Subject: Robot arm for our machine-tending cells

Hello,

We supply loading cells to builders of presses and machine tools, who fit them into their own lines. We need a six-axis collaborative robot arm with a camera at the wrist and a magnet gripper, about 400 a year. It works beside operators without a fence.

It must carry 12 kg, gripper included, at 1,300 mm reach. The load's centre lies within 50 mm of the tool face at full stretch and within 100 mm elsewhere. We need 115°/s at the two lowest axes, 180°/s at the elbow, 200°/s at the next two and 400°/s at the last. The elbow should bend 145° each way, the others turn 300° each way, as far as the table allows. The gripper lifts steel parts up to 3 kg and must not drop them in a power cut.

The arm stands upright on a slotted table, on M6 slot nuts in two slots 186 mm apart, within a 240 mm square. Two people lift it, so 40 kg at most with foot and gripper. If an arm is taken off and set back, the tool should return within ±0.5 mm at full reach.

Our cabinet gives 48 V, 400 W lasting, and 24 V for control. Halls run from 0 to 50 °C with coolant mist: IP54. Nothing may run along the outside of the links. The tool face is ISO 9409-1-50-4-M6. Operators teach positions by hand, with buttons near the tool. The arm must stop on contact (ISO/TS 15066), and an emergency stop must remove torque and hold every axis.

Our technicians must be able to change one joint as a unit, without opening its gear.

We can pay about €17,000 an arm, without the cabinet. You have machining, sheet metal, electronics and assembly in house, and the usual foundries, forges, moulders, gear makers and platers around you.

Regards,
Purchasing, cell systems

# The design

**What 12 kg asks of each axis**

1. **Load cases.** I split the reach into 636 + 532.5 + 131.5 = 1,300 mm. The worst lever is longer, because the wrist offset and the tool stand square to each other.
   - Shoulder: 636 + 532.5 + hypot(131.5, 135 + 50) = 1,395 mm, so the load alone asks 12 × 9.81 × 1.395 = 164 N m.
   - Elbow, load centre at 100 mm: 802 mm, 94 N m.
   - First wrist axis: 269 mm, 32 N m.
   - Second wrist axis: 235 mm, 28 N m.

   The links' own weight comes on top. At the shoulder I estimate 281 N m in all.

**Three joint sizes, one construction**

2. **Layout.** Each joint is a barrel with its output at one end and a port at its side. Six such units, two tubes, a cast bend, a foot and a tool end make the arm. One construction in three sizes keeps drawings, fixtures and spares few, which the price needs.

3. **Why three sizes.** With only two, the elbow takes either the wrist's gear, rated at 35 N m against 94, or the shoulder's. The shoulder's gear set weighs 2.95 kg against 1.40. That extra 1.55 kg at 636 mm adds 9.7 N m to a shoulder with nothing to spare.

4. **Gears and motors.** Hollow strain wave sets with a crossed roller bearing carry the output and leave the centre free. The fixed flexspline makes the true ratio one higher than the nominal.

| Axis | Gear, lasting / peak | Motor × ratio, before losses | Top speed; motor unloaded |
|---|---|---|---|
| J1, J2 | 281 / 459 N m | 4.3 × 121 = 520 N m | 130; 159°/s |
| J3 | 140 / 204 N m | 2.4 × 101 = 242 N m | 210; 255°/s |
| J4, J5 | 35 / 70 N m | 0.5 × 101 = 50.5 N m | 225; 434°/s |
| J6 | 28 / 56 N m | 0.5 × 81 = 40.5 N m | 450; 541°/s |

   J1 carries no gravity moment, but shares J2's unit; its weight does no harm at the foot.

**Holding the arm without power**

5. **Pin brake.** A friction brake with two faces at 19.6 mm mean radius needs 240 N of spring to hold 3.8 N m, and a magnet would have to lift all of it. Instead, four small springs (5.2 N together) lift two pins into a four-toothed ratchet. A 2.5:1 lever lets a small solenoid hold them down with 5.2 / 2.5 = 2.1 N.

6. **Slip clutch.** A pin stops dead, so the ratchet sits between two linings. At J1 and J2 they slip at 2 × 0.4 × 240 × 0.0196 × 121 = 455 N m, just under the gear's 459. The others slip at 198, 68 and 55 N m, also just under their gears' peaks.

**Wires through six turning joints**

7. **Centre tubes.** The trunk runs through an aluminium tube in each joint. The tube also turns with the output, so an encoder ring at its rear reads the output angle beside the motor's ring. It slides in its rear bearing, since it grows more than the steel: 11.5 × 10⁻⁶ × 120 mm × 45 K = 0.06 mm in the largest joint.

8. **Service coils.** Behind each output flange the trunk lies in a loose coil that winds and unwinds. The worst twist is 360° over 0.42 m, or 857° a metre. Slip rings would allow endless turning, but must pass two Ethernet links and the supply rails, six times over.

9. **One board per joint.** Each joint has its own drive board, so only supply rails and data pass along the arm. A milled aluminium bridge leads the transistors' heat into the housing.

**Changing a joint from outside**

10. **Keyhole flange.** Bolts from inside would mean opening the gear. The hexagon bolts are therefore started in the neighbour's port; the flange's keyholes pass over their heads, and the unit turns 10° to a dowel. A thin wrench reaches them through the open seam, which a rubber V-ring then closes.

**Links and housings**

11. **Upper arm.** It joins Ø150 to Ø114 with a Ø109 waist. Turning that from solid wastes most of the bar, so it is cast in A356 with a 4 mm wall. The weakest section is the ring of fastener holes at the elbow end. Even the shoulder's whole peak would give only about 459,000 / 21,000 mm³ = 22 MPa there. The lasting 281 N m gives 13 MPa, tripled to 40 at the holes' edges, against about 60 MPa in fatigue.

12. **Forearm.** Both ends are Ø83, so drawn 6061 tube is turned outside, down to a 2.5 mm wall.

13. **Tube joints.** Radial screws alone have clearance, so Ø4 coiled spring pins carry the moment. At the forearm's root the worst of twelve pins takes 2 × 204 / (12 × 0.0372) = 914 N.

14. **Castings.** Housings, base and elbow bend are sand cast in A356, T6. The commonest housing runs to 1,200 a year and the largest to 800. Dies for every shape, with these cored rooms, would load the price; sand patterns cost little. The shapes carry 1.5 mm of stock on machined faces.

**Tool end and foot**

15. **Tool end.** A 7075 flange has the ISO face. The camera's cover beside it carries four buttons for teaching. The gripper's switched permanent magnet holds without power.

16. **Foot.** A 210 mm plate stays on the table. The base locates on two pins 152 mm apart, one in a reamed hole and one in a radial slot; two round holes would jam when the spacing strays.

**How the pieces are made**

- Housings, base, upper arm, elbow bend: sand cast, machined, painted.
- Flanges, gear covers, centre tubes, spigots, forearm, end body: turned, then drilled or milled. Rotor shafts: turned C45 with a ground bore.
- Plate, heat bridges, camera housing: milled.
- Brake plates, levers, ratchets, clutch plates: laser cut, bent where needed.
- Caps and camera cover: moulded PC-ABS. Seam rings, bands, bushes, light ring: moulded rubber. Gaskets: die-cut foam.
- Gripper adapter and riveted pins: turned. Brake springs: coiled from wire. Circuit boards: placed and soldered.
- Bought: gears, motors, bearings, seals, encoder rings, linings, solenoids, camera, gripper, connectors, screws.

**Order of assembly**

1. Build the gear, rotor shaft and output flange; no press force passes a ball.
2. Lower the housing with its stator over them and screw it to the gear.
3. Fit brake, clutch, encoders and boards from the cap side.
4. Bolt the units to their neighbours through the seams, in three groups, and join the groups with the two tubes. Pass the trunk and lay its coil at each step.
5. Fit the camera, plug in the end board and screw on the tool flange. Test the arm; then close the caps and fit the gripper.

**Check against the brief**

- 12 kg at 1,300 mm: the reach is met. J2 needs all of its lasting 281 N m by estimate, with no margin; to be tested. J4 is nearly as tight: the load alone takes 32 of its 35 N m, and 94 of J3's 140. Their share of the arm's own weight must be added; an axis that it overloads needs the next gear frame.
- Speeds: 130, 130, 210, 225, 225 and 450°/s, met by the windings; under full load to be tested.
- Ranges: ±360°, elbow ±166°, met by the joints themselves. They have no hard stops, so the controller must keep the links off each other and off the table. Wire life is to be tested: the wrist's pairs flex more tightly than advised, and may need wider coils.
- 3 kg part held without power: 600 N of magnet against 29 N. Sideways on oily steel, at a friction of 0.1, the part needs 29 / 0.1 = 290 N. A 200 N magnet would hold only 200 × 0.1 = 20 N there, so the part would slide off and could injure an operator; this one holds 600 × 0.1 = 60 N. Sideways grip on oily steel is to be tested, on the thinnest parts too, since they draw less force from the magnet. A power cut in motion adds a jolt: work it out, and give the head a ledge if jolt and weight pass 60 N.
- Foot and table: 210 of 240 mm, M6 screws on the 186 mm spacing, met.
- Mass: 36.2 of 40 kg, met.
- Return after refitting: the pins' play gives 0.064 / 152 × 1,370 = 0.58 mm from stop to stop, a miss with the worst parts. A slot of 6.04 mm at most, not 6.06, would leave 0.40 mm. The film of sealant under the base can add some tilt, so the ±0.5 mm is to be tested.
- Supply: the arm is laid out for 8.3 A × 48 V = 400 W lasting. J2 alone takes 281 × 2.27 = 638 W while it lifts at full torque and speed, so the mean over a work cycle is to be tested. The buyer must confirm the 20 A planned for seconds.
- IP54 and 0 to 50 °C: seals at every seam, cap and shaft; to be tested.
- Nothing outside the links: met; the supply cable shows at the foot, and the gripper's short lead at the tool.
- Tool face and teaching buttons: met. Guiding by hand isn't shown; the push against the gears' friction must be worked out.
- Stop on contact: sensed from motor current, without torque sensors; to be tested. For a blow on the chest, ISO/TS 15066 allows 280 / √(25,000 × 9.2) = 0.58 m/s with the load alone; the stretched arm does 3 m/s. A scanner must be added to slow it near people.
- Emergency stop: a separate 24 V rail feeds brakes and gate drivers, so opening it removes torque and lets the springs lift the pins. Removing torque is met; catching at full speed after a power cut is to be tested. J2's clutch has 455 − 281 = 174 N m left to stop a sinking arm: from 130°/s the load alone runs on 2.27² × 12 × 1.395² / (2 × 174) = 0.35 rad, or 0.48 m. That needs a stronger gear and clutch, or a slower descent, if the buyer agrees. Wherever the motor happens to stop, a joint can sag before a tooth meets its pin, under 90 / 121 = 0.74° at J2 and 90 / 101 = 0.89° at J3 and J4. At full stretch, with levers of 1,300, 664 and 132 mm, that lowers the tool by up to 17 + 10 + 2 = 29 mm and can trap a hand under the load. Each drive therefore ends an emergency stop with a tooth 3° of motor turn from its pin, on the side from which the load pushes, and lets the pins rise before torque goes. That leaves 29 × 3 / 90 = 1 mm, so every axis is held if the drives finish before the relay opens, within 0.5 s; from full speed this is to be tested. As the clutch may have slipped, each drive feels for its teeth at every start. A power cut, or a stop that isn't finished in time, still leaves the whole sag, and the manual warns of it. This stays open until a reserve supply and a long enough relay delay let the drives finish.
- Joint changed as a unit: met, though data plug housings must come off to draw wires through a centre tube. At J2, J3 and J4 the spring pins of a link tube must be driven inward, clear of the tube, as well.
- Price: not costed; the €17,000 needs quotes before release. Shared joint units, sand castings, pin brakes and current sensing serve it.
- Castings: small voids remain likely in base and elbow bend, and need inspection.

design.py (build123d, millimetres) builds the pieces and their assembly, and ends with product, the parts list, where each made piece names the folder of its shop programs. Its other words: bodies: what moves as one, the first standing still; joins: how the copies of a body hold; joints: a tree, each at 0 in the pose drawn; stops: copies that meet at the end of a range; couples: gears, screws, belts and cables; followers: pushed along until they touch; springs: their two ends; order: each copy with the way it comes from, and how far; show: about six seconds of the product at work; stands: false if it is held, hung or bolted down; mounted: what a wall, door or bench holds; part_of: the larger machine; yearly: how many are made in a year; spec: the ratings, loads, sizes and flows of such a product; drives: what moves each axis; tools: tool points with their payload; harnesses: wires and cables with their ends, holds and runs, cut to length; tolerances: datums, sizes and fits that matter, by piece. Part 1 of 4:

FILE: design.py
"""Six-axis collaborative arm, 12 kg at 1,300 mm, with wrist camera and magnet gripper."""

from dataclasses import dataclass, replace
from functools import cache
from math import atan, atan2, cos, degrees, hypot, pi, radians, sin

from build123d import *


# ---------------------------------------------------------------- links and pose
SHOULDER_HEIGHT = 165
UPPER_ARM = 636
FOREARM = 532.5
ELBOW_OFFSET = 131.5
TOOL_FACE = 135
SWING, LEAN, BEND, PITCH, YAW, ROLL = 29, 12.5, 119.5, 40.5, 2, -34

# ---------------------------------------------------------------- fits and fasteners
PITCH_OF = {2: 0.4, 2.5: 0.45, 3: 0.5, 4: 0.7, 5: 0.8, 6: 1, 8: 1.25, 10: 1.5}
CLEAR = {2: 2.4, 2.5: 2.9, 3: 3.4, 4: 4.5, 5: 5.5, 6: 6.6, 8: 9, 10: 11}
HEAD = {2: 3.8, 2.5: 4.5, 3: 5.5, 4: 7, 5: 8.5, 6: 10, 8: 13, 10: 16}  # ISO 4762
KEY = {2: 1.5, 2.5: 2, 3: 2.5, 4: 3, 5: 4, 6: 5, 8: 6, 10: 8}
SINK = {3: 6, 4: 7.6, 5: 9.2, 6: 11}  # counterbores
HEX_HEAD = {3: (5.5, 2), 4: (7, 2.8), 5: (8, 3.5)}  # ISO 4017: across flats, height
HEX_WASHER = {3: (6, 0.6), 4: (8, 0.8), 5: (9, 1)}  # captive under that head, ISO 10673 S: diameter, thickness
KEYHOLE = {3: 6.8, 4: 8.5, 5: 10}  # passes head and washer
BAYONET = 10  # degrees from there to the bolt's seat
SLIP = 0.02  # off the radius of a turned or bonded seat
PILOT_SLIP = 0.045  # off the radius of a pilot in a wide or milled bore
STRETCH = 0.3  # on the radius, under a rubber ring
TIGHT = 0.025  # on the radius of a shaft that is pressed into a ground bore
JOURNAL_FIT = 0.005  # on the radius under a bearing, k5
LEAD = 0.5  # lead-in chamfer
PILOT_H = 3
DOWEL_D, DOWEL_L, DOWEL_DEEP, DOWEL_ROOM = 3, 8, 6, 2.5  # depths in a port and in what stands on it
DOWEL_PLAY = 0.1  # across its groove in an output flange
PIN_SLOT_L, PIN_SLOT_W = 7, 6 + 2 * SLIP  # radial slot for a pin that only clocks, ISO 2338 6 m6
FOOT_FLANK, ADAPTER_FLANK = 0.01, 0.012  # plus or minus, on each flank of such a slot
SHEAR_D, SHEAR_L, SHEAR_WALL = 4, 10, 1  # coiled spring pins in the links, ISO 8748


@dataclass(frozen=True)
class Rear:
    """Brake, encoders and boards behind a motor. Radii, from the joint's axis"""
    tube: float  # centre tube
    tube_wall: float
    stub: float  # end of the wave generator, in the rotor shaft
    seat: float  # rotor shaft in the ratchet
    steady: float  # outside of the tube's bearing
    clutch: float  # clutch plates and linings
    disc: float  # preload plate
    lever: float  # half the lever's width
    push: float  # -x of the solenoid
    ring: float  # encoder rings
    ring_bore: float  # inner edge of their magnet
    pole: float  # width of a pole on their master track
    rows: float  # from there to the nonius track
    pillars: float
    angles: tuple  # of the pillars, from the port
    lugs: tuple  # angles at which the preload plate's lugs leave its ring
    screws: float  # circle of four more screws in long lugs, or 0
    board: float
    sink: float  # half the heat bridge's width
    relief: float  # depth of the notch in it, under the motor's socket
    clip: float  # thickness of the circlip, DIN 471
    groove: float

    neck = property(lambda k: k.clutch - 0.5)  # the rotor shaft's shoulder, under the friction spring
    root = property(lambda k: k.clutch + 1)  # ratchet
    tip = property(lambda k: k.root + 5.3)
    pins = property(lambda k: k.root + 3)  # circle of the catch pins
    window = property(lambda k: k.clutch + 1.5)  # bore of the deck and the preload plate
    guides = property(lambda k: k.window + 4)  # circle of the guide pins and springs
    pivot = property(lambda k: k.push * CATCH_LIFT / (STROKE - CATCH_LIFT))  # x of the lever's pivot; its toes press at x = 0
    track = property(lambda k: POLE_PAIRS * k.pole / pi)  # the master track


ARM = Rear(tube=10, tube_wall=1.5, stub=14.5, seat=17.5, steady=13.5, clutch=21.5, disc=32, lever=30, push=32, ring=23, ring_bore=14, pole=2, rows=4,
           pillars=49, angles=(45, 135, 225, 315), lugs=(45, 135, 225, 315), screws=35, board=53, sink=17, relief=0, clip=1.5, groove=16.5)
WRIST = Rear(tube=7.5, tube_wall=1, stub=9.75, seat=12.5, steady=10.5, clutch=15.5, disc=25.5, lever=23.5, push=25.6, ring=17.5, ring_bore=9.5, pole=1.5, rows=3.6,
             pillars=34.5, angles=(45, 125, 235, 315), lugs=(20, 125, 235, 340), screws=0, board=38.5, sink=12.5, relief=2.8, clip=1.2, groove=11.95)


@dataclass(frozen=True)
class Joint:
    """One size of joint. z runs along its axis toward the cap, x along the port; radii unless named otherwise."""
    r: float  # at the seams
    barrel: float
    port: float  # x of the port's face
    face: float  # -z of the output face
    rim: float  # width of the flange's bright rim, and of the collar at a tube's end
    seam: float  # width of the seam ring
    band: float  # width of a tube's band
    crease: tuple  # z at the back and at the port
    skirt: tuple  # the cap's lower edge, likewise
    step: tuple  # the upper edge of the cap's band, likewise
    top: float  # z of the cap's top
    crown: float  # the cap's top
    cap_screws: float
    cap_pillar: float  # length of the pillars under them; from here on
    wall: float
    m: float  # thread of the three screw circles
    n: int  # screws in each
    bolts: float  # flange to the next link
    spline_bolts: float  # flange to circular spline
    gear_bolts: float  # housing to gear
    lengths: tuple  # of those three screws, and of a tube spigot's
    radial_m: float  # thread of the screws under a tube's band
    gear_phase: float
    pilot: float
    gear: float
    gear_h: float
    race: float
    mesh: float  # pitch circle
    teeth_h: float
    journal: float  # bore of the input bearings
    washer: tuple  # their wave washer: inner radius, thickness, working height, newtons
    snap: tuple  # the rear one's snap ring, type WR: radius of its groove, thickness, width
    seal: float  # outside of the shaft seal
    stator: float
    stack: float  # length of the laminations
    winding: float  # height of each end winding
    air: float  # the stator's bore
    rotor: float  # the rotor's bore
    deck_t: float
    friction: tuple  # the clutch's wave spring: thickness, free height, newtons
    rear: Rear

    flange_z = property(lambda j: j.rim + j.seam - 0.5 - j.face)  # the gear stands here
    land_z = property(lambda j: j.rim + SEAM_SEAT - j.face)  # under the washers of the flange's bolts
    end_z = property(lambda j: j.rim + j.seam - j.face)  # the housing's open end
    gear_z = property(lambda j: j.flange_z + j.gear_h)
    roller_z = property(lambda j: j.flange_z + 2 * j.m)  # the output bearing's outer ring begins here
    snap_z = property(lambda j: j.gear_z - SNAP_ROOM)  # the rear bearing ends here
    seat_z = property(lambda j: j.gear_z + COVER_T)  # the housing's shoulder
    head_z = property(lambda j: j.seat_z + j.lengths[2] - COVER_T - HAT_T - 1.5 * j.m)  # under the gear screws' heads
    stack_z = property(lambda j: j.seat_z + 1 + j.winding)
    roof_z = property(lambda j: j.stack_z + j.stack + j.winding + 1)
    deck_z = property(lambda j: j.roof_z + j.deck_t)  # the brake lies here
    web_z = property(lambda j: j.stack_z + j.stack - 2)  # inside the rotor shaft's cup
    bearing = property(lambda j: j.journal + 6)
    spigot = property(lambda j: j.bolts + HEAD[j.m] / 2 + 0.45)  # a link tube's bore
    throat = property(lambda j: j.pilot - 1.5)  # the spigot's bore
    pitch = property(lambda j: 360 / j.n)
    engaged = property(lambda j: j.lengths[0] - HEX_WASHER[j.m][1] - j.land_z - j.face)  # of the flange's bolts in the next link
    spigot_h = property(lambda j: j.lengths[3] - j.engaged)
    cuff = property(lambda j: j.rim + j.band)  # a tube's plain end
    radial_z = property(lambda j: j.rim + j.radial_m + 1.5)  # of the screws and pins in it
    room = property(lambda j: j.barrel - j.wall)
    dowel_angle = property(lambda j: j.pitch / 4)
    dowel = property(lambda j: polar(j.bolts, j.dowel_angle))
    own_pillars = property(lambda j: j.cap_screws != j.rear.pillars)  # the cap stands on the deck, not on the boards
    cap_z = property(lambda j: j.deck_z + j.cap_pillar + (0 if j.own_pillars else DRIVE_Z + BOARD_T))
    radial_l = property(lambda j: 2 * j.radial_m + 2)


LARGE = Joint(r=75, barrel=78, port=83, face=99, rim=6, seam=6.5, band=12, crease=(-52, 0), skirt=(36, 82), step=(56, 88), top=96, crown=70, cap_screws=62.5, cap_pillar=80,
              wall=4, m=5, n=12, bolts=65, spline_bolts=49, gear_bolts=66, lengths=(16, 16, 20, 25), radial_m=4, gear_phase=0, pilot=58,
              gear=71, gear_h=44, race=56, mesh=41, teeth_h=14, journal=20, washer=(23, 0.7, 2.4, 100), snap=(19.5, 1.5, 2.3), seal=23.5,
              stator=57.5, stack=25, winding=6.5, air=43.5, rotor=36, deck_t=8, friction=(0.6, 8.8, 240), rear=ARM)
MEDIUM = Joint(r=57, barrel=58.5, port=76, face=85, rim=4, seam=5.5, band=10, crease=(-54, 4), skirt=(20, 68), step=(37, 73), top=81, crown=56, cap_screws=49, cap_pillar=35,
               wall=3.5, m=4, n=12, bolts=48.5, spline_bolts=38, gear_bolts=50.5, lengths=(12, 12, 20, 20), radial_m=3, gear_phase=0, pilot=43,
               gear=54.5, gear_h=37, race=43, mesh=32, teeth_h=10, journal=15, washer=(17.5, 0.5, 2, 75), snap=(14.5, 1.5, 2.3), seal=18.5,
               stator=42.5, stack=23, winding=5.5, air=31.5, rotor=25.5, deck_t=8, friction=(0.5, 8.4, 125), rear=ARM)
SMALL = Joint(r=41.5, barrel=43, port=63.5, face=68, rim=3.5, seam=4.5, band=10, crease=(-38, 0), skirt=(10, 46), step=(22, 51), top=58, crown=41.5, cap_screws=34.5, cap_pillar=20,
              wall=3.5, m=3, n=8, bolts=34, spline_bolts=25.8, gear_bolts=36.2, lengths=(10, 12, 16, 20), radial_m=3, gear_phase=22.5, pilot=30,
              gear=39, gear_h=30, race=29, mesh=21.5, teeth_h=7, journal=10, washer=(13.2, 0.4, 1.6, 50), snap=(9.6, 1.2, 1.75), seal=13,
              stator=30, stack=10, winding=4.5, air=21.5, rotor=16.5, deck_t=6, friction=(0.35, 7.6, 60), rear=WRIST)
ROOT = replace(SMALL, n=12)  # the forearm's root, which bears the elbow's whole torque

COVER_T, HAT_T = 4, 2.5  # gear cover and the flexspline's brim
CAP_WALL, CAP_SKIRT, CAP_GAP, CAP_EDGE = 2.2, 1.3, 0.3, 2.5
NOTCH_R = 3.6
GASKET_FREE, GASKET_T, WASHER_T = 3, 2, 0.5  # the cap's foam as cut and as squeezed; sealing washers
BAND_T = 1.2
SEAM_T, SEAM_SEAT = 3, 1.2  # the step that takes a seam ring
LIP_H, LIP_ROOT, LIP_TIP, LIP_BACK, LIP_SQUEEZE = 1.6, 1.3, 0.4, 1.6, 0.7  # its lip: room, widths, the tip's distance from the outside
STOCK = 1.5  # on the machined faces of castings
CUP_WALL, WEB_W, LEAD_WINDOW = 3, 7.5, 11  # round the stator
BEARING_W, STEADY_W = 7, 4
SNAP_ROOM, SNAP_PLAY, SNAP_GAP = 2, 0.1, 3  # between rear bearing and shaft seal; in the snap ring's groove; between its ends
SPLINE_PILOT, STUB_L, DRIVE_FLAT = 2, 12, 1.2
MARK_D, MARK_DEEP, MARK_ANGLES = 2, 2, (10, 190)  # index holes in a flange's rim; a tube's collar has one, toward the cap

# ---------------------------------------------------------------- brake and boards; heights above the deck
PRELOAD_T, SLIDE_T, LEVER_T = 2, 1.2, 1
POCKET_D, POCKET_DEEP = 5, 3.5  # in the deck, for the springs and the guide pins' rivets
SLIDE_Z, CATCH_LIFT, CATCH_GAP = PRELOAD_T, 2, 0.5
SLIDE_TOP = SLIDE_Z + SLIDE_T
PIVOT_Z, PIVOT_PLAY, EAR_W, TOE_R = 7, 0.5, 6, 2
PIN_PLAY, RIVET_HEAD = 0.3, 0.6  # on the diameter; height and overhang


@dataclass(frozen=True)
class Pin:
    """A pin whose shoulder stands on a plate, and whose shank is riveted behind it. Diameters and lengths"""
    body: float
    length: float
    head: float
    head_t: float
    shank: float
    plate: float


GUIDE = Pin(body=4, length=SLIDE_T + CATCH_LIFT, head=5.5, head_t=0.8, shank=3.2, plate=PRELOAD_T)
CATCH = Pin(body=5, length=3, head=5, head_t=0, shank=4, plate=SLIDE_T)
PIVOT = Pin(body=2.6, length=PIVOT_PLAY + LEVER_T + 0.3, head=3.8, head_t=0.6, shank=2, plate=PRELOAD_T)
SPRING_D, SPRING_WIRE, SPRING_COILS, SPRING_FREE = 4.5, 0.3, 6, 12.5  # four give 5.2 N, and 3.7 N with the catch in
SPRING_L = SLIDE_Z + POCKET_DEEP
RATCHET_Z, RATCHET_T = SLIDE_TOP + CATCH.length + CATCH_GAP, 1.5
CLUTCH_T, LINING_T, LINING_GRIP = 1, 0.6, 0.4
FRICTION_H, FRICTION_TURNS, FRICTION_WAVES = 5, 3, 4  # the wave spring as fitted
CLUTCH_Z, CLIP_Z = RATCHET_Z - LINING_T - CLUTCH_T, RATCHET_Z + RATCHET_T + LINING_T + CLUTCH_T
FRICTION_Z = CLUTCH_Z - FRICTION_H
LEVER_TOP, BRIDGE_W = 11, 6.8
LUG_W = 7
STROKE, PLUNGER_D, PLUNGER_PIN, PLUNGER_HEAD, PLUNGER_TAIL = 5, 7, 2, 1, 1.5
COIL_L, COIL_W, COIL_H, COIL_T, COIL_AXIS, COIL_HOLES = 30, 16, 15, 2, 8.5, (7.5, 22.5)
COIL_R, POLE_Z, POLE_CONE = 6.4, 12, 4.5  # the winding; rim and depth of the fixed pole's cone
COIL_SET = 0.6  # each way in the bracket's slots, to set the catch's gap
COIL_Z = LEVER_TOP + PLUNGER_HEAD + STROKE
BOARD_T, LOW_PILLAR, HIGH_PILLAR, PILLAR_STUD = 1.6, 15, 10, 6
ENCODER_Z = PRELOAD_T + LOW_PILLAR
DRIVE_Z = ENCODER_Z + BOARD_T + HIGH_PILLAR
READ_GAP, POLE_PAIRS = 1.5, 32  # from the board, which leaves 0.6 over a reader
RING_T, RING_LIP = 4, 1  # each ring's lip lies on the end of its shaft or tube, and so sets that gap
SHAFT_TOP = ENCODER_Z - READ_GAP - RING_LIP
TUBE_TOP = ENCODER_Z + BOARD_T + READ_GAP + RING_T
FAST_SCREW, FAST_SCREW_Z = 6, SHAFT_TOP - 1.4  # the rings' set screws
SLOW_SCREW, SLOW_SCREW_Z, SPOT_D = 10, TUBE_TOP - RING_T / 2, 1.5
SINK_Z, SINK_LEG, SINK_SCREW, SINK_THREAD = 20, 7, 30, 4.5  # the heat bridge
PAD_FREE, PAD_T = 3, 2.25  # the stack that sets this gap strays by 0.56 at most
SINK_TOP = DRIVE_Z - PAD_T
BOARD_NOTCH, NOTCH_W = 8, 14
BUSH_R, BUSH_RIM, BUSH_HOLE = 7, 2, 5.2
TIE_HOLE, TIE_SPAN = 2.6, 10
GUARD_T = 0.4
POWER_PINS = {ARM: 3, WRIST: 2}  # for each pole, in a trunk plug

# ---------------------------------------------------------------- plate, base, tubes
PLATE, PLATE_T, PLATE_SINK, TABLE_SCREW = 210, 15, 6.5, 16
PLATE_HOLES = [(x * a, y * b) for x, y in ((96, 93), (96, 61), (65, 93)) for a in (1, -1) for b in (1, -1)]
BASE_H = SHOULDER_HEIGHT - LARGE.face
FOOT_R, FOOT_T, FOOT_BOLTS, LOBE_R = 83, 16, 90, 16
FOOT_SEAT, FOOT_SPOT, FOOT_WASHER = FOOT_T - 0.5, 21, 2
UPPER_TUBE = UPPER_ARM - LARGE.port - MEDIUM.port
UPPER_WAIST, UPPER_FLARE = 54.5, (230, 110)  # radius of the waist; lengths of the flares at shoulder and elbow
ELBOW_RISE, ELBOW_REACH = ELBOW_OFFSET - MEDIUM.face, 64
ELBOW_FLAT = 7  # how far the bend's back lies inside a quarter ellipse
FORE_TUBE = FOREARM - ELBOW_REACH - SMALL.port
FORE_WAIST, FORE_FLARE = 39.5, (70, 70)
UPPER_WALL, FORE_BORE, TUBE_SEAT = 4, 37, 23
FOOT_HOLES = 45  # angle of the first bolt
FOOT_PINS = [(76, 0), (-76, 0)]  # the first places the base by a reamed hole, the second clocks it by a slot
FOOT_PIN_DEEP = 9  # hole and slot in the sole
BASE_ROOM, BASE_DECK, BASE_PHASE = 70.5, 14, 15
GLAND_Z, GLAND_FACE, EARTH_Y = 37, 73, 53
EARTH_SCREWS = [(-31, 0), (31, 0)]  # protective earth; the cable's screens
ELBOW_WALL, ELBOW_PHASE = 4, 15

# ---------------------------------------------------------------- end module; z from the J5 axis, x toward the camera
END_Z, END_PHASE = -117, -11.25
BAY_R, BAY_Z, BAY_H = 38.5, -75.5, 16  # in the body, for the trunk's service coil: radius, top and height
LIGHT_H, LIGHT_R, LIGHT_SLOT = 4, 39, 8
LIGHT_FREE = 4.7  # the light ring's height before it is squeezed
TOOL_PLATE_T, TOOL_R, TOOL_PILOT = 9, 31.5, 1.5
TOOL_SCREWS = 35.5  # circle of six M4 into the body
ISO_BOLTS, ISO_RECESS, ISO_DEEP, ISO_THREAD = 25, 31.5, 6.2, 10  # ISO 9409-1-50-4-M6
END_BOARD_R, END_PILLARS, END_PILLAR = 29, 24, 6
WELL_R, WELL_Z = 28, END_Z - 3  # in the tool flange: it brings the board's lamps level with the light ring
END_BOARD_Z = WELL_Z + END_PILLAR
SOCKETS, SOCKET_Z, SOCKET_FACE = (-120, -66), -100, 40.5
CAMERA_FLAT, CAMERA_BACK, CAMERA_FLOOR, CAMERA_RIM, COVER_RIM, CAMERA_FRONT = 38, 48, 51.5, 83, 84, 92  # x
CAMERA_GASKET, GASKET_WEB = 1.5, 3.1  # foam as cut
CAMERA_W, CAMERA_L, CAMERA_Z, CAMERA_CORNER, CAMERA_EDGE, CAMERA_WALL = 80, 112, -141, 18, 6, 2.5
RELIEF_L, RELIEF_DEEP = 42, 1  # across the camera's back, beside the tool
NECK_W, NECK_H, NECK_Z, NECK_SCREWS, NECK_HOLE = 33, 18, -102, 12, 13
LENS_X, WINDOW_D, GLASS_D, GLASS_T = 68, 24, 28, 1.5
COVER_SCREWS = [(a * 46, b * 30) for a in (1, -1) for b in (1, -1)]
IMAGER_SCREWS = [(-14, 10), (-14, -10)]
BUTTONS = [(x, y) for y in (-20, 20) for x in (14, 34)]  # free, point, vision, gripper
BUTTON_DEEP, BUTTON_TABS, SOCKET_TAIL = 18, 5, 12
ADAPTER_H, ADAPTER_LINE, LINE_W, LINE_DEEP = 17, 5, 0.9, 0.5
STUD_D, STUD_H, STUD_GROOVE, GRIPPER_PIN = 25, 16, 2.5, (0, -22)
STUD_SCREW, STUD_SCREW_Z, STUD_DRAW = 20, 8, 0.3  # the cone points meet the groove's upper flank, and draw the gripper up
TOOL_PIN = 12
GRIPPER_W, GRIPPER_D, GRIPPER_H, GRIPPER_END, GRIPPER_BULGE = 122, 66, 74, 14, 5
END_FRAME, END_PANEL = 5, 1  # width of the frame on a gripper's end, and depth of the panel in it
HEAD_W, HEAD_H, HEAD_CORNER, MAGNET_R = 48, 52, 9, 20
FLOOR_LIP = 4  # height of the ledge along the gripper's lower edge
PLUG_OUT, PLUG_TAIL, PLUG_L = 16.5, 22, 30
IMAGER_L, BASE_CABLE, MOUNT_H = 28, 10, 3.4


# ---------------------------------------------------------------- shared features
def polar(r, angle):
    return r * cos(radians(angle)), r * sin(radians(angle))


def circle_of(r, n, start=0):
    return [polar(r, start + 360 * k / n) for k in range(n)]


def turned(points, mode=Mode.ADD):
    """Revolves the outline (radius, z) about Z, in the part being built."""
    with BuildSketch(Plane.XZ) as outline:
        Polygon(*points, align=None)
    return revolve(outline.sketch, Axis.Z, mode=mode)


def rounds(r, z0, z1, at=((0, 0),), plane=Plane.XY, mode=Mode.ADD):
    """Cylinders from z0 to z1 above a plane, in the part being built."""
    with BuildSketch(plane.offset(z0)) as circles:
        with Locations(*at):
            Circle(r)
    return extrude(circles.sketch, z1 - z0, mode=mode)


def holes(d, z0, z1, at=((0, 0),), plane=Plane.XY):
    return rounds(d / 2, z0, z1, at, plane, Mode.SUBTRACT)


def tapped(m, depth, at, plane):
    """Blind threads into the face that looks along the plane's z, with the drill's run-out."""
    holes(m, -depth, 0, at, plane)
    holes(m - PITCH_OF[m], -depth - 1.5 * PITCH_OF[m], -depth, at, plane)


def pin_slot(at, inset=0):
    """It points at the Z axis."""
    with BuildSketch() as slot:
        with Locations(at):
            SlotOverall(PIN_SLOT_L - 2 * inset, PIN_SLOT_W - 2 * inset, rotation=degrees(atan2(at[1], at[0])))
    return slot.sketch


def radial(r, angle, z):
    """A plane that looks outward from a cylinder about Z."""
    return Plane((*polar(r, angle), z), x_dir=(0, 0, 1), z_dir=(*polar(1, angle), 0))


def port_plane(j):
    """A port's face: z out of it, x toward the cap."""
    return radial(j.port, 0, 0)


def port_thread(j):
    return j.engaged + 1.5 * PITCH_OF[j.m]


def port_seat(j, plane):
    """What takes an output flange or a spigot: pilot bore, screw circle and dowel hole."""
    holes(2 * j.pilot, -PILOT_H - 1, 0, plane=plane)
    with BuildPart() as lead:
        Cone(j.pilot, j.pilot + LEAD, LEAD, align=(Align.CENTER, Align.CENTER, Align.MAX))
    add(plane * lead.part, mode=Mode.SUBTRACT)
    tapped(j.m, port_thread(j), circle_of(j.bolts, j.n), plane)
    holes(DOWEL_D, -DOWEL_DEEP, 0, [j.dowel], plane)


def slant(j, heights, lift=0):
    """The plane that rises from the back of a barrel to its port."""
    back, front = heights
    rise = (front - back) / (2 * j.barrel)
    return Plane((0, 0, (back + front) / 2 + lift), x_dir=(1, 0, rise), z_dir=(-rise, 0, 1))


def slant_ring(plane, r, shift=0):
    """Where a slanted plane cuts an upright cylinder."""
    with BuildSketch(plane) as section:
        with Locations((shift / plane.z_dir.Z, 0)):
            Ellipse(r / plane.z_dir.Z, r)
    return section.sketch.face()


def level_ring(z, r, shift=0):
    with BuildSketch(Plane.XY.offset(z)) as section:
        with Locations((shift, 0)):
            Circle(r)
    return section.sketch.face()


def rim_plane(j):
    """The housing's sealing face under the cap."""
    return slant(j, j.step, -CAP_WALL).offset(-GASKET_T)


# ---------------------------------------------------------------- outer shapes
CREASE_H, CREASE_STEP = 6, 0.9
CREASE_BACK = 1  # the wall's inside steps in with the crease


def neck_blend(j):
    """The port, flaring into the barrel."""
    high, low = j.skirt[1] - 0.5, -j.end_z - 1
    rows = []
    for k in range(48):
        c, s = polar(1, 7.5 * k - 90)
        z = s * min(high if s > 0 else low, 1.3 * j.r)
        nx, ny = polar(1, 84 * c)
        crease = (j.crease[0] + j.crease[1] + nx * (j.crease[1] - j.crease[0])) / 2
        under = j.r + (j.barrel - CREASE_STEP * (1.2 - nx) - j.r) * min((z - j.end_z) / (crease - j.end_z), 1)
        r = under + (j.barrel - under) * min(max((z - crease) / (0.7 * j.r), 0), 1)
        mouth = Vector(j.port, j.r * c, j.r * s)
        corner = Vector((r + 0.3 - mouth.Y * ny) / nx, mouth.Y, mouth.Z)
        foot = Vector((r - 0.5) * nx, (r - 0.5) * ny, z)
        rows.append([mouth * (1 - t) ** 2 + corner * 2 * t * (1 - t) + foot * t * t for t in (0, 0.17, 0.33, 0.5, 0.67, 0.83, 1)] + [Vector(0, 0.8 * foot.Y, 0.8 * z)])
    loops = [Wire([Edge.make_spline(list(points), periodic=True, parameters=list(range(49)))]) for points in zip(*rows)]
    skin = [Face(loops[0]), *Shell.make_loft(loops[:-1]).faces(), *Shell.make_loft(loops[-2:], ruled=True).faces(), Face(loops[-1])]
    return Solid(Shell(skin)).fix()


@cache
def housing_skin(j):
    """Barrel, crease and port as one solid, cut square above the rim."""
    low = slant_ring(slant(j, j.crease), j.barrel - 1.2 * CREASE_STEP, CREASE_STEP)
    with BuildPart() as skin:
        rounds(j.barrel, j.crease[0], j.step[1])
        split(bisect_by=slant(j, j.crease, CREASE_H))
        loft([low, slant_ring(slant(j, j.crease, CREASE_H), j.barrel)], ruled=True)
        loft([level_ring(j.end_z, j.r), low], ruled=True)
        add(neck_blend(j))
    return skin.part


def cap_screws(j):
    return [polar(j.cap_screws, a) for a in j.rear.angles]


def notches(j, r, z):
    """Four drafted slots that open outward, from z up through the cap's top."""
    with BuildPart() as slots:
        with BuildSketch(Plane.XY.offset(z)):
            for a in j.rear.angles:
                with Locations(polar(j.cap_screws + 10, a)):
                    SlotCenterToCenter(20, 2 * r, rotation=a)
        extrude(amount=j.top + 1 - z, taper=-2)
    return slots.part


def elbow_body(wall=0):
    """The bend from the J3 output (on z = 0) to the forearm (along x); with a wall, the room in it."""
    sections = []
    for k in range(7):
        c, s = polar(1, 15 * k)
        inner = Vector(ELBOW_REACH - (ELBOW_REACH - MEDIUM.r) * c, 0, (ELBOW_RISE - SMALL.r) * s)
        outer = Vector(ELBOW_REACH - (ELBOW_REACH + MEDIUM.r) * c, 0, (ELBOW_RISE + SMALL.r) * s)
        outer += (inner - outer).normalized() * ELBOW_FLAT * (2 * s * c) ** 2
        across = inner - outer
        plane = Plane((inner + outer) / 2, x_dir=across, z_dir=across.cross(Vector(0, 1, 0)))
        sections.append(Face(Wire([Edge.make_spline([plane.from_local_coords(p) for p in circle_of(across.length / 2 - wall, 36)], periodic=True)])))
    with BuildPart() as body:
        loft(sections)
    return body.part


def tube_line(low, high, length, waist, flares, inset=0, margin=0):
    """A link tube's flank between its two bands: flare, waist, flare."""
    with BuildLine() as flank:
        TangentArc((waist - inset, flares[0]), (low.r - inset, low.cuff + margin), tangent=(0, -1))
        Line((waist - inset, flares[0]), (waist - inset, length - flares[1]))
        TangentArc((waist - inset, length - flares[1]), (high.r - inset, length - high.cuff - margin), tangent=(0, 1))
    return flank.line


@cache
def base_skin():
    with BuildPart() as skin:
        with BuildSketch() as foot:
            Circle(FOOT_R)
            with PolarLocations(FOOT_BOLTS - 2, 4, 45):
                Circle(LOBE_R)
            fillet([v for v in foot.vertices() if abs(hypot(v.X, v.Y) - FOOT_R) < 0.01 and abs(v.Y) > 1], 30)
        extrude(amount=FOOT_T, taper=2)
        turned([(0, FOOT_T), (LARGE.r + 1, FOOT_T), (LARGE.r, BASE_H), (0, BASE_H)])
        fillet(skin.edges().filter_by(GeomType.CIRCLE).filter_by(lambda e: abs(e.radius - LARGE.r - 1) < 0.01).sort_by(Axis.Z)[0], 6)
    return skin.part


# ---------------------------------------------------------------- housings and caps
def gear_screws(j):
    return circle_of(j.gear_bolts, j.n, j.gear_phase)


def pillars(k):
    return [polar(k.pillars, a) for a in k.angles]


def plate_screws(k):
    return [polar(k.screws, a) for a in k.angles if k.screws]


def sink_screws(k):
    return [(side * (LEAD_WINDOW / 2 + k.sink) / 2, -k.disc - 0.3 - SINK_LEG / 2) for side in (1, -1)]


def deck_threads(j):
    """Each place, and the depth of its thread."""
    k = j.rear
    return dict.fromkeys(pillars(k) + plate_screws(k) + cap_screws(j) * j.own_pillars, PILLAR_STUD + 1.5) | dict.fromkeys(sink_screws(k), SINK_THREAD + 1)


def deck_pockets(k):
    return guide_pins(k) + brake_springs(k)


def lead_window(j):
    """The inner edge of the window through which the motor's leads rise."""
    return max(j.rear.disc + 1.2, j.stator - 8)


@cache
def housing_room(j):
    """The cored room: gear and stator bores, the pocket round the stator's cup, the electronics bay and the port"""
    back, cup = j.port - 2 * j.m - 4, j.stator - 1 - STOCK
    with BuildPart() as room:
        rounds(j.room - CREASE_BACK, j.head_z + 1, j.deck_z + STOCK)
        rounds(j.room, j.deck_z + STOCK, j.step[1])
        with BuildSketch() as bore:
            Polygon((0, 0), (j.port, 0), (j.port, j.pilot - STOCK), (back, j.pilot - STOCK), (back, j.r - j.wall - 3.5),
                    (back - 3, j.r - j.wall - 0.5), (0, j.r - j.wall - 0.5), align=None)
        revolve(bore.sketch, Axis.X)
        turned([(0, -j.face), (j.gear + j.wall + 0.2, -j.face), (j.gear + j.wall + 0.2, j.head_z + 1), (j.stator + CUP_WALL, j.head_z + 1),
                (j.stator + CUP_WALL, j.deck_z + STOCK), (0, j.deck_z + STOCK)], Mode.SUBTRACT)
        with BuildSketch(Plane.XY.offset(j.head_z)) as webs:
            for a in j.rear.angles:
                with Locations(polar((j.stator + j.room) / 2, a)):
                    Rectangle(j.room - 1.5 * CREASE_BACK - j.stator, WEB_W, rotation=a)
            with Locations(*sink_screws(j.rear)):
                Circle(3.3)
        extrude(webs.sketch, j.deck_z + STOCK - j.head_z, mode=Mode.SUBTRACT)
        turned([(0, j.end_z), (j.gear - STOCK, j.end_z), (j.gear - STOCK, j.seat_z - STOCK), (cup, j.seat_z - STOCK), (cup, j.roof_z - STOCK - 3),
                (cup - 3, j.roof_z - STOCK), (j.rear.window, j.roof_z - STOCK), (j.rear.window, j.deck_z + 5), (0, j.deck_z + 5)])
        with Locations((0, -lead_window(j), j.roof_z - 4)):
            Box(LEAD_WINDOW, j.stator + CUP_WALL + 1 - lead_window(j), j.deck_t + 7, align=(Align.CENTER, Align.MAX, Align.MIN))
    return room.part


def housing_bore(j):
    """Gear seat, stator seat and the room for the end winding, from the open end inward."""
    return [(j.gear + LEAD, j.end_z), (j.gear, j.end_z + LEAD), (j.gear, j.seat_z), (j.stator + LEAD, j.seat_z), (j.stator, j.seat_z + LEAD),
            (j.stator, j.stack_z + j.stack), (j.stator - 1, j.stack_z + j.stack), (j.stator - 1, j.roof_z), (j.rear.window - 1, j.roof_z)]


def make_housing(j):
    with BuildPart() as housing:
        add(housing_skin(j))
        add(housing_room(j), mode=Mode.SUBTRACT)
        split(bisect_by=rim_plane(j), keep=Keep.BOTTOM)
        turned([(0, j.end_z), *housing_bore(j), (0, j.roof_z)], Mode.SUBTRACT)
        holes(2 * j.room - 0.6, j.deck_z, j.deck_z + STOCK + 1)
        holes(POCKET_D, j.deck_z - POCKET_DEEP, j.deck_z, deck_pockets(j.rear))
        holes(CLEAR[j.m], j.seat_z, j.head_z, gear_screws(j))
        holes(SINK[j.m], j.head_z, j.deck_z, gear_screws(j))
        for at, depth in deck_threads(j).items():
            tapped(3, depth, [at], Plane.XY.offset(j.deck_z))
        if through := [at for at in deck_threads(j) if hypot(*at) < j.stator]:
            holes(3, j.roof_z, j.deck_z, through)
        port_seat(j, port_plane(j))
    return housing.part


def crown_shift(j):
    return 0.3 * (j.barrel - j.crown)


@cache
def cap_skin(j):
    band = j.barrel + CAP_GAP + CAP_SKIRT
    with BuildPart() as skin:
        loft([slant_ring(slant(j, j.step), j.barrel + 0.4), level_ring(j.top, j.crown, crown_shift(j))], ruled=True)
        fillet(skin.faces().sort_by(Axis.Z)[-1].edges(), CAP_EDGE)
        loft([slant_ring(slant(j, j.skirt), band + 0.2), slant_ring(slant(j, j.step), band - 0.1)], ruled=True)
        add(notches(j, NOTCH_R, j.cap_z + CAP_WALL), mode=Mode.SUBTRACT)
    return skin.part


@cache
def cap_room(j):
    shoulder = slant(j, j.step, -CAP_WALL)
    with BuildPart() as room:
        loft([slant_ring(shoulder, j.barrel + 0.4 - CAP_WALL), level_ring(j.top - CAP_WALL, j.crown - CAP_WALL, crown_shift(j))], ruled=True)
        add(notches(j, NOTCH_R + 1.6, j.cap_z), mode=Mode.SUBTRACT)
        loft([slant_ring(slant(j, j.skirt), j.barrel + CAP_GAP + 0.2), slant_ring(shoulder, j.barrel + CAP_GAP - 0.1)], ruled=True)
    return room.part


def make_cap(j):
    with BuildPart() as cap:
        add(cap_skin(j))
        add(cap_room(j), mode=Mode.SUBTRACT)
        holes(CLEAR[3], j.cap_z, j.cap_z + CAP_WALL, cap_screws(j))
    return cap.part


def gasket_outline(j):
    stretch = 1 / rim_plane(j).z_dir.Z
    with BuildSketch() as outline:
        with Locations((-GASKET_T * rim_plane(j).x_dir.Z * stretch, 0)):
            Ellipse((j.barrel - 0.2) * stretch, j.barrel - 0.2)
            Ellipse(j.room * stretch, j.room, mode=Mode.SUBTRACT)
    return outline.sketch


def make_cap_gasket(j):
    """Closed-cell foam at its free thickness, on the housing's rim"""
    with BuildPart() as gasket:
        extrude(gasket_outline(j), GASKET_FREE)
    return gasket.part


def seam_groove(j):
    """The V under a seam ring's lip, from the body's outer edge to the lip's tip."""
    root = j.r - SEAM_T - STRETCH + LIP_ROOT
    return [(j.r - 0.1, j.end_z - 1), (root + 0.4, j.end_z - LIP_H), (root, j.end_z - LIP_H), (j.r - LIP_BACK + LIP_TIP, j.end_z + LIP_SQUEEZE - LIP_TIP)]


def seam_section(j):
    """A V-ring on the output flange, which covers the bolts. Its thin lip, drawn free, folds outward on the housing's end."""
    inner, z, groove = j.r - SEAM_T - STRETCH, j.rim - j.face, seam_groove(j)
    return [(inner, z), (groove[0][0], z), *groove, (j.r - LIP_BACK, j.end_z + LIP_SQUEEZE), (inner, j.end_z - LIP_H)]


def make_seam_ring(j):
    with BuildPart() as ring:
        turned(seam_section(j))
    return ring.part


def make_band(j):
    return make_ring(j.r - BAND_T - STRETCH, j.r, j.band)


# ---------------------------------------------------------------- inside a joint
def front_bearing_z(j):
    return j.flange_z + SPLINE_PILOT - BEARING_W


def spline_screws(j):
    return circle_of(j.spline_bolts, j.n, j.pitch / 2)


def spline_head_z(j):
    return j.flange_z + 1.5 * j.m - j.lengths[1]


def flange_outside(j):
    low, top = -j.face - PILOT_H, j.flange_z + SPLINE_PILOT
    pilot, inner = j.pilot - PILOT_SLIP, j.mesh + 1 - SLIP
    return [(pilot - LEAD, low), (pilot, low + LEAD), (pilot, -j.face), (j.r, -j.face), (j.r, j.rim - j.face), (j.r - SEAM_T, j.rim - j.face),
            (j.r - SEAM_T, j.land_z - 0.3), (j.r - SEAM_T - 0.3, j.land_z), (j.race, j.land_z), (j.race, j.flange_z),
            (inner, j.flange_z), (inner, top - 0.3), (inner - 0.3, top)]


def flange_inside(j):
    low, top, floor = -j.face - PILOT_H, j.flange_z + SPLINE_PILOT, front_bearing_z(j) - j.washer[2]
    tube = j.rear.tube
    return [(tube - j.rear.tube_wall, low), (tube - j.rear.tube_wall, low + 1), (tube, low + 1), (tube, floor - 0.3), (tube + 0.3, floor),
            (j.bearing + SLIP, floor), (j.bearing + SLIP, top - LEAD), (j.bearing + LEAD, top)]


def index_marks(j):
    return [radial(j.r, a, j.rim / 2 - j.face) for a in MARK_ANGLES]


def bayonet_slot(j, width, angle=0):
    """The way that a bolt or the dowel takes in a flange, up to its seat at this angle."""
    with BuildSketch() as slot:
        with BuildLine(mode=Mode.PRIVATE) as middle:
            CenterArc((0, 0), j.bolts, angle - BAYONET, BAYONET)
        SlotArc(middle.edge(), width)
    return slot.sketch


def keyholes(j):
    return circle_of(j.bolts, j.n, -BAYONET)


def dowel_groove(j):
    return bayonet_slot(j, DOWEL_D + DOWEL_PLAY, j.dowel_angle)


def make_output_flange(j):
    with BuildPart() as flange:
        turned(flange_outside(j) + flange_inside(j)[::-1])
        holes(KEYHOLE[j.m], -j.face, j.land_z, keyholes(j))
        slot = bayonet_slot(j, CLEAR[j.m])
        with BuildSketch(Plane.XY.offset(-j.face)):
            with PolarLocations(0, j.n):
                add(slot)
        extrude(amount=j.land_z + j.face, mode=Mode.SUBTRACT)
        holes(CLEAR[j.m], -j.face - PILOT_H, j.flange_z, spline_screws(j))
        holes(SINK[j.m], -j.face - PILOT_H, spline_head_z(j), spline_screws(j))
        extrude(Plane.XY.offset(-j.face) * dowel_groove(j), DOWEL_ROOM, dir=(0, 0, 1), mode=Mode.SUBTRACT)
        for plane in index_marks(j):
            holes(MARK_D, -MARK_DEEP, 0, plane=plane)
    return flange.part


def centre_tube_outside(j):
    r, low, top = j.rear.tube - SLIP, 1 - j.face - PILOT_H, j.deck_z + TUBE_TOP
    return [(r - 0.3, low), (r, low + 0.3), (r, top - 0.3), (r - 0.3, top)]


def tube_spot(j):
    """The cross hole in which the cone point of the encoder ring's screw seats."""
    return radial(j.rear.tube - SLIP, 0, j.deck_z + SLOW_SCREW_Z)


def make_centre_tube(j):
    outside, bore = centre_tube_outside(j), j.rear.tube - j.rear.tube_wall
    with BuildPart() as tube:
        turned([(bore, outside[0][1]), *outside, (bore, outside[-1][1])])
        holes(SPOT_D, -2 * j.rear.tube_wall, 0, plane=tube_spot(j))
    return tube.part


def cover_outside(j):
    low, r = j.snap_z - BEARING_W, j.gear - PILOT_SLIP
    return [(j.bearing + 3 - LEAD, low), (j.bearing + 3, low + LEAD), (j.bearing + 3, j.gear_z), (r, j.gear_z), (r, j.seat_z - LEAD), (r - LEAD, j.seat_z)]


def cover_inside(j):
    low, seal = j.snap_z - BEARING_W, j.seal
    return [(j.bearing + LEAD, low), (j.bearing + SLIP, low + LEAD), (j.bearing + SLIP, j.snap_z), (seal, j.snap_z), (seal, j.seat_z - 0.3), (seal + 0.3, j.seat_z)]


def make_gear_cover(j):
    with BuildPart() as cover:
        turned(cover_outside(j) + cover_inside(j)[::-1])
        holes(CLEAR[j.m], j.gear_z, j.seat_z, gear_screws(j))
    return cover.part


def shaft_outside(j):
    k, low, cup, top = j.rear, j.stack_z - 3.5, j.stack_z + j.stack + 2, j.deck_z + SHAFT_TOP
    r, seat = j.rotor - SLIP, k.seat - SLIP
    return [(j.rotor + 1, low), (j.rotor + 1, low + 1.5), (r, low + 1.5), (r, cup - LEAD), (r - LEAD, cup), (k.neck, cup),
            (k.neck, j.deck_z + FRICTION_Z), (seat, j.deck_z + FRICTION_Z), (seat, top - 0.3), (seat - 0.3, top)]


def shaft_inside(j):
    k, top = j.rear, j.deck_z + SHAFT_TOP
    return [(j.rotor - 2.5, j.stack_z - 3.5), (j.rotor - 2.5, j.web_z), (k.stub + LEAD, j.web_z), (k.stub, j.web_z + LEAD), (k.stub, j.web_z + STUB_L),
            (k.tube + 0.75, j.web_z + STUB_L), (k.tube + 0.75, top - STEADY_W - 1), (k.steady - 1, top - STEADY_W - 1), (k.steady - 1, top - STEADY_W),
            (k.steady + SLIP, top - STEADY_W), (k.steady + SLIP, top - 0.3), (k.steady + 0.3, top)]


def flats_z(j):
    return j.deck_z + CLUTCH_Z - 1


def make_rotor_shaft(j):
    k, clip = j.rear, j.deck_z + CLIP_Z
    with BuildPart() as shaft:
        turned(shaft_outside(j) + shaft_inside(j)[::-1])
        turned([(k.groove, clip), (k.neck, clip), (k.neck, clip + k.clip + 0.1), (k.groove, clip + k.clip + 0.1)], Mode.SUBTRACT)
        with Locations((0, 0, flats_z(j))):
            with PolarLocations(k.seat - DRIVE_FLAT, 2):  # the flats that drive the clutch plates
                Box(5, 2 * k.seat, SHAFT_TOP, align=(Align.MIN, Align.CENTER, Align.MIN), mode=Mode.SUBTRACT)
    return shaft.part


# ---------------------------------------------------------------- brake
def guide_pins(k):
    return circle_of(k.guides, 4, 45)


def brake_springs(k):
    """One at each side of each catch pin."""
    return circle_of(k.guides, 2, 24) + circle_of(k.guides, 2, -24)


def catch_pins(k):
    return circle_of(k.pins, 2)


def ratchet_outline(k):
    with BuildSketch() as outline:
        with PolarLocations(k.root, 4, 45):
            Rectangle(2 * (k.tip - k.root + 1), 5)
        Circle(k.tip, mode=Mode.INTERSECT)
        Circle(k.root)
        fillet(outline.vertices().filter_by(lambda v: hypot(v.X, v.Y) < k.root + 0.1), 1)
        Circle(k.seat + 0.1, mode=Mode.SUBTRACT)
    return outline.sketch


def make_ratchet(k):
    """It runs free on the shaft between two linings, so that the catch pins have only its own few grams to stop."""
    with BuildPart() as ratchet:
        extrude(ratchet_outline(k), RATCHET_T)
    return ratchet.part


def clutch_outline(k):
    with BuildSketch() as outline:
        Circle(k.clutch)
        with BuildSketch(mode=Mode.SUBTRACT):
            Circle(k.seat + 0.1)
            Rectangle(2 * (k.seat - DRIVE_FLAT + 0.1), 2 * k.clutch, mode=Mode.INTERSECT)
    return outline.sketch


def make_clutch_plate(k):
    with BuildPart() as plate:
        extrude(clutch_outline(k), CLUTCH_T)
    return plate.part


def slide_outline(k):
    with BuildSketch() as outline:
        Circle(k.disc - 0.5)
        Circle(k.clutch + 0.5, mode=Mode.SUBTRACT)
        with Locations(*guide_pins(k)):
            Circle((GUIDE.body + PIN_PLAY) / 2, mode=Mode.SUBTRACT)
    return outline.sketch


def make_sliding_plate(k):
    with BuildPart() as plate:
        extrude(slide_outline(k), SLIDE_T)
        holes(CATCH.shank, 0, SLIDE_T, catch_pins(k))
    return plate.part


def pin_body(pin):
    """From the shoulder up."""
    stem = [(pin.body / 2, 0), (pin.body / 2, pin.length)]
    return stem + [(pin.head / 2, pin.length), (pin.head / 2, pin.length + pin.head_t)] if pin.head_t else stem


def make_pin(pin):
    """As riveted."""
    r, low = pin.shank / 2, -pin.plate - RIVET_HEAD
    with BuildPart() as riveted:
        turned([(0, low), (r + RIVET_HEAD, low), (r + RIVET_HEAD, -pin.plate), (r, -pin.plate), (r, 0), *pin_body(pin), (0, pin.length + pin.head_t)])
    return riveted.part


def make_brake_spring():
    return make_ring(SPRING_D / 2 - SPRING_WIRE, SPRING_D / 2, SPRING_L)


def bend(plane, width, t):
    """A quarter bend of radius t about the plane's z, between its x and y, in the part being built."""
    with BuildSketch(plane) as section:
        Circle(2 * t)
        Circle(t, mode=Mode.SUBTRACT)
        Rectangle(2 * t, 2 * t, align=Align.MIN, mode=Mode.INTERSECT)
    extrude(section.sketch, width / 2, both=True)

def preload_roots(k):
    """Where the bends of the pivot ears (y) and of the solenoid's bracket (-x) begin."""
    return k.lever + PIVOT_PLAY - PRELOAD_T, k.push + COIL_AXIS - PRELOAD_T


def preload_outline(k):
    """The part of the preload plate that stays flat."""
    ear, bracket = preload_roots(k)
    with BuildSketch() as outline:
        Circle(k.disc)
        for a, at in zip(k.lugs, pillars(k)):
            root = Vector(polar(k.disc - 2, a))
            SlotCenterPoint((root + Vector(at)) / 2, at, LUG_W)
        with Locations((k.pivot, 0)):
            Rectangle(EAR_W, 2 * ear)
        Rectangle(bracket, COIL_W, align=(Align.MAX, Align.CENTER))
        Circle(k.window, mode=Mode.SUBTRACT)
        with Locations(*pillars(k), *plate_screws(k)):
            Circle(CLEAR[3] / 2, mode=Mode.SUBTRACT)
        for width, where in ((POCKET_D, brake_springs(k)), (CATCH.shank + 2 * RIVET_HEAD + 0.8, catch_pins(k))):  # notches for springs and rivets
            for at in where:
                SlotCenterPoint(0.8 * Vector(at), at, width, mode=Mode.SUBTRACT)
    return outline.sketch


def make_preload_plate(k):
    ear, bracket = preload_roots(k)
    with BuildPart() as plate:
        extrude(preload_outline(k), PRELOAD_T)
        holes(GUIDE.shank, 0, PRELOAD_T, guide_pins(k))
        for side in (1, -1):
            bend(Plane((k.pivot, side * ear, 2 * PRELOAD_T), x_dir=(0, 0, -1), z_dir=(side, 0, 0)), EAR_W, PRELOAD_T)
            with BuildSketch(Plane.XZ.offset(side * (ear + 1.5 * PRELOAD_T))) as tab:
                with Locations((k.pivot, PIVOT_Z)):
                    Rectangle(EAR_W, PIVOT_Z - 2 * PRELOAD_T, align=(Align.CENTER, Align.MAX))
                    Circle(EAR_W / 2)
                    Circle(PIVOT.shank / 2, mode=Mode.SUBTRACT)
            extrude(tab.sketch, PRELOAD_T / 2, both=True)
        bend(Plane((-bracket, 0, 2 * PRELOAD_T), x_dir=(0, 0, -1), z_dir=(0, 1, 0)), COIL_W, PRELOAD_T)
        with BuildSketch(Plane.YZ.offset(-bracket - 2 * PRELOAD_T)) as wall:
            with Locations((0, 2 * PRELOAD_T)):
                Rectangle(COIL_W, COIL_Z + COIL_L - 2 * PRELOAD_T, align=(Align.CENTER, Align.MIN))
            with Locations(*[(0, COIL_Z + z) for z in COIL_HOLES]):
                SlotCenterToCenter(2 * COIL_SET, CLEAR[3], rotation=90, mode=Mode.SUBTRACT)
        extrude(wall.sketch, PRELOAD_T)
    return plate.part


def lever_arm(k):
    """One arm of the U, in x and z: eye, toe and the end under the bridge."""
    top = LEVER_TOP - 2 * LEVER_T
    with BuildSketch() as arm:
        with Locations((k.pivot, top)):
            Rectangle(k.pivot + k.push + BRIDGE_W / 2, 4, align=Align.MAX)
        with Locations((0, SLIDE_TOP + TOE_R)):
            Circle(TOE_R)
        with Locations((k.pivot, PIVOT_Z)):
            Circle(EAR_W / 2)
            Circle((PIVOT.body + PIN_PLAY) / 2, mode=Mode.SUBTRACT)
    return arm.sketch


def make_brake_lever(k):
    with BuildPart() as lever:
        with Locations((-k.push, 0, LEVER_TOP - LEVER_T / 2)):
            Box(BRIDGE_W, 2 * k.lever - 4 * LEVER_T, LEVER_T)
        for side in (1, -1):
            bend(Plane((-k.push, side * (k.lever - 2 * LEVER_T), LEVER_TOP - 2 * LEVER_T), x_dir=(0, 0, 1), z_dir=(-side, 0, 0)), BRIDGE_W, LEVER_T)
            extrude(Plane.XZ.offset(side * (k.lever - LEVER_T / 2)) * lever_arm(k), LEVER_T / 2, both=True)
    return lever.part


# ---------------------------------------------------------------- boards
def board_outline(k, bore):
    """A disc with a flat toward the port, a slot for the solenoid and a notch for leads at each side."""
    with BuildSketch() as outline:
        Circle(k.board)
        with Locations((k.board - BOARD_NOTCH, 0)):
            Rectangle(20, 2 * k.board, align=(Align.MIN, Align.CENTER), mode=Mode.SUBTRACT)
        with Locations((COIL_H - COIL_AXIS - k.push + 1, 0)):
            RectangleRounded(40, COIL_W + 2, 1.5, align=(Align.MAX, Align.CENTER), mode=Mode.SUBTRACT)
        with Locations((0, k.board), (0, -k.board)):
            RectangleRounded(NOTCH_W, 2 * BOARD_NOTCH, 1.5, mode=Mode.SUBTRACT)
        Circle(bore, mode=Mode.SUBTRACT)
    return outline.sketch


def encoder_outline(k):
    with BuildSketch() as outline:
        add(board_outline(k, k.tube + 1))
        with Locations((0, 0.7 - k.disc)):  # for the heat bridge's legs
            RectangleRounded(2 * k.sink + 2, k.board, 1.5, align=(Align.CENTER, Align.MAX), mode=Mode.SUBTRACT)
    return outline.sketch


def tie_x(k):
    """Here the trunk is tied down, between two holes, before it leaves for the port."""
    return k.board - BOARD_NOTCH - 4


def drive_outline(k):
    with BuildSketch() as outline:
        add(board_outline(k, BUSH_R))
        with Locations((tie_x(k), TIE_SPAN / 2), (tie_x(k), -TIE_SPAN / 2)):
            Circle(TIE_HOLE / 2, mode=Mode.SUBTRACT)
    return outline.sketch


def make_encoder_board(k):
    with BuildPart() as board:
        extrude(encoder_outline(k), BOARD_T)
        holes(3.2, 0, BOARD_T, pillars(k))
    return board.part


def make_drive_board(k):
    with BuildPart() as board:
        extrude(drive_outline(k), BOARD_T)
        holes(3.2, 0, BOARD_T, pillars(k))
    return board.part


def make_trunk_bush():
    """Slit rubber, squeezed by the drive board's bore: it grips the trunk, and keeps the twist off the plugs."""
    barb = BUSH_RIM + BOARD_T
    with BuildPart() as bush:
        turned([(0, 0), (BUSH_R + BUSH_RIM, 0), (BUSH_R + BUSH_RIM, BUSH_RIM), (BUSH_R + 0.15, BUSH_RIM), (BUSH_R + 0.15, barb),
                (BUSH_R + 0.5, barb + 0.3), (BUSH_R - 0.3, barb + 1.2), (0, barb + 1.2)])
        holes(BUSH_HOLE, 0, barb + 1.2)
        Box(0.4, 2 * BUSH_R, 4 * barb, align=(Align.CENTER, Align.MAX, Align.CENTER), mode=Mode.SUBTRACT)
    return bush.part


def sink_land(k):
    """Under the drive board's transistors, and clear of the tails and the peg of the motor's socket."""
    with BuildSketch() as land:
        with Locations((0, -k.ring - 0.8)):
            Rectangle(2 * k.sink, k.disc - k.ring - 0.5, align=(Align.CENTER, Align.MAX))
        with Locations((0, k.relief - k.disc - 0.3)):
            Rectangle(LEAD_WINDOW, SINK_LEG, align=(Align.CENTER, Align.MAX), mode=Mode.SUBTRACT)
    return land.sketch


def make_heat_bridge(k):
    """It leads their heat into the deck. The motor's leads rise between its legs."""
    with BuildPart() as bridge:
        extrude(Plane.XY.offset(SINK_Z) * sink_land(k), SINK_TOP - SINK_Z)
        with BuildSketch():
            with Locations(*sink_screws(k)):
                Rectangle(k.sink - LEAD_WINDOW / 2, SINK_LEG)
                Circle(CLEAR[3] / 2, mode=Mode.SUBTRACT)
        extrude(amount=SINK_SCREW - SINK_THREAD)
    return bridge.part


def make_gap_pad(k):
    with BuildPart() as pad:
        extrude(sink_land(k), PAD_FREE)
    return pad.part


def end_pillars():
    return circle_of(END_PILLARS, 3, 90)


def make_end_board():
    with BuildPart() as board:
        rounds(END_BOARD_R, 0, BOARD_T)
        holes(3.2, 0, BOARD_T, end_pillars())
    return board.part


# ---------------------------------------------------------------- plate, base and links
BASE_PORT = Plane.XY.offset(BASE_H).rotated((0, 0, BASE_PHASE))
GLAND_PLANE = radial(GLAND_FACE, 90, GLAND_Z)
EARTH_PLANE = Plane((0, EARTH_Y, BASE_H - BASE_DECK), x_dir=(1, 0, 0), z_dir=(0, 0, -1))
ELBOW_SEAT = Plane((0, 0, 0), x_dir=(*polar(1, -ELBOW_PHASE), 0), z_dir=(0, 0, -1))
ELBOW_PORT = Plane((ELBOW_REACH, 0, ELBOW_RISE), x_dir=(0, 0, 1), z_dir=(1, 0, 0))


def foot_bolts():
    return circle_of(FOOT_BOLTS, 4, FOOT_HOLES)


def make_mounting_plate():
    with BuildPart() as plate:
        with BuildSketch():
            RectangleRounded(PLATE, PLATE, 3)
        extrude(amount=PLATE_T)
        holes(CLEAR[6], 0, PLATE_T, PLATE_HOLES)
        holes(SINK[6], PLATE_T - PLATE_SINK, PLATE_T, PLATE_HOLES)
        holes(10, 0, PLATE_T, foot_bolts())
        holes(6, PLATE_T - 8, PLATE_T, FOOT_PINS)
    return plate.part


@cache
def base_room():
    """Open below, with a thicker wall behind the gland"""
    roof, bore = BASE_H - BASE_DECK, LARGE.pilot - STOCK
    with BuildPart() as room:
        turned([(0, -STOCK), (BASE_ROOM, -STOCK), (BASE_ROOM - 1.8, roof - 3), (BASE_ROOM - 3.8, roof), (bore, roof), (bore - 0.6, BASE_H + STOCK), (0, BASE_H + STOCK)])
        split(bisect_by=Plane((0, GLAND_FACE - 6.5, 0), z_dir=(0, -1, -0.03)))
    return room.part


def make_base():
    with BuildPart() as base:
        add(base_skin())
        add(base_room(), mode=Mode.SUBTRACT)
        port_seat(LARGE, BASE_PORT)
        holes(CLEAR[10], 0, FOOT_T, foot_bolts())
        holes(FOOT_SPOT, FOOT_SEAT, FOOT_T + 8, foot_bolts())
        holes(6, 0, FOOT_PIN_DEEP, FOOT_PINS[:1])
        extrude(pin_slot(FOOT_PINS[1]), FOOT_PIN_DEEP, mode=Mode.SUBTRACT)
        holes(20, -12, 0, plane=GLAND_PLANE)  # M20 x 1.5
        holes(30, 0, 6, plane=GLAND_PLANE)
        tapped(4, 8, EARTH_SCREWS, EARTH_PLANE)
    return base.part


@cache
def elbow_room():
    with BuildPart() as room:
        add(elbow_body(ELBOW_WALL))
        split(bisect_by=ELBOW_SEAT.offset(-12), keep=Keep.BOTTOM)
        split(bisect_by=ELBOW_PORT.offset(-10), keep=Keep.BOTTOM)
        rounds(MEDIUM.pilot - STOCK, -14, 0, plane=ELBOW_SEAT)
        rounds(SMALL.pilot - STOCK, -14, 0, plane=ELBOW_PORT)
    return room.part


def make_elbow_bend():
    with BuildPart() as elbow:
        add(elbow_body())
        add(elbow_room(), mode=Mode.SUBTRACT)
        port_seat(MEDIUM, ELBOW_SEAT)
        port_seat(ROOT, ELBOW_PORT)
    return elbow.part


def band_planes(j, r):
    """Where the radial screws under a band stand, from a tube's end."""
    return [radial(r, j.pitch * (k + 0.66), j.radial_z) for k in range(j.n)]


def shear_planes(j, r):
    """Likewise the spring pins, which bear the link's moment without play. Their holes are drilled through tube and spigot
    while these are screwed together, and the two then stay a numbered pair."""
    return [radial(r, j.pitch * (k + 0.3), j.radial_z) for k in range(j.n)]


def collar_mark(j):
    return radial(j.r, 0, j.rim / 2)


def spigot_outside(j):
    pilot, r = j.pilot - PILOT_SLIP, j.spigot - SLIP
    return [(pilot - LEAD, -PILOT_H), (pilot, LEAD - PILOT_H), (pilot, 0), (r, 0), (r, j.spigot_h - LEAD), (r - LEAD, j.spigot_h)]


def make_tube_spigot(j):
    """Screwed to a port; the link's tube slides over it"""
    with BuildPart() as spigot:
        turned([(j.throat, -PILOT_H), *spigot_outside(j), (j.throat, j.spigot_h)])
        holes(CLEAR[j.m], 0, j.spigot_h, circle_of(j.bolts, j.n))
        holes(DOWEL_D, 0, DOWEL_ROOM, [j.dowel])
        for plane in band_planes(j, j.spigot):
            tapped(j.radial_m, 2 * j.radial_m, [(0, 0)], plane)
        for plane in shear_planes(j, j.spigot):
            holes(SHEAR_D, j.throat - 1 - j.spigot, 0, plane=plane)
    return spigot.part


def sunk_r(j):
    """The radius at which the heads under a band lie."""
    return j.r - BAND_T - 0.2


def countersunk(m, depth, planes):
    """Holes for ISO 10642 screws whose heads lie in the given planes, in the part being built."""
    r, head = CLEAR[m] / 2, 1.12 * m
    with BuildPart() as hole:
        turned([(0, -depth), (r, -depth), (r, r - head), (head + 0.5, 0.5), (0, 0.5)])
    add([plane * hole.part for plane in planes], mode=Mode.SUBTRACT)


def tube_ends(length):
    return Location(), Pos(0, 0, length) * Rot(180, 0, 0)


def tube_body(low, high, length, waist, flares):
    with BuildPart() as body:
        with BuildSketch(Plane.XZ):
            with BuildLine():
                add(tube_line(low, high, length, waist, flares))
                Polyline((low.r, low.cuff), (low.r, 0), (0, 0), (0, length), (high.r, length), (high.r, length - high.cuff))
            make_face()
        revolve(axis=Axis.Z)
    return body.part


def tube_seat(j):
    return [(j.spigot + LEAD, 0), (j.spigot, LEAD), (j.spigot, TUBE_SEAT), (j.spigot - 3, TUBE_SEAT + 3)]
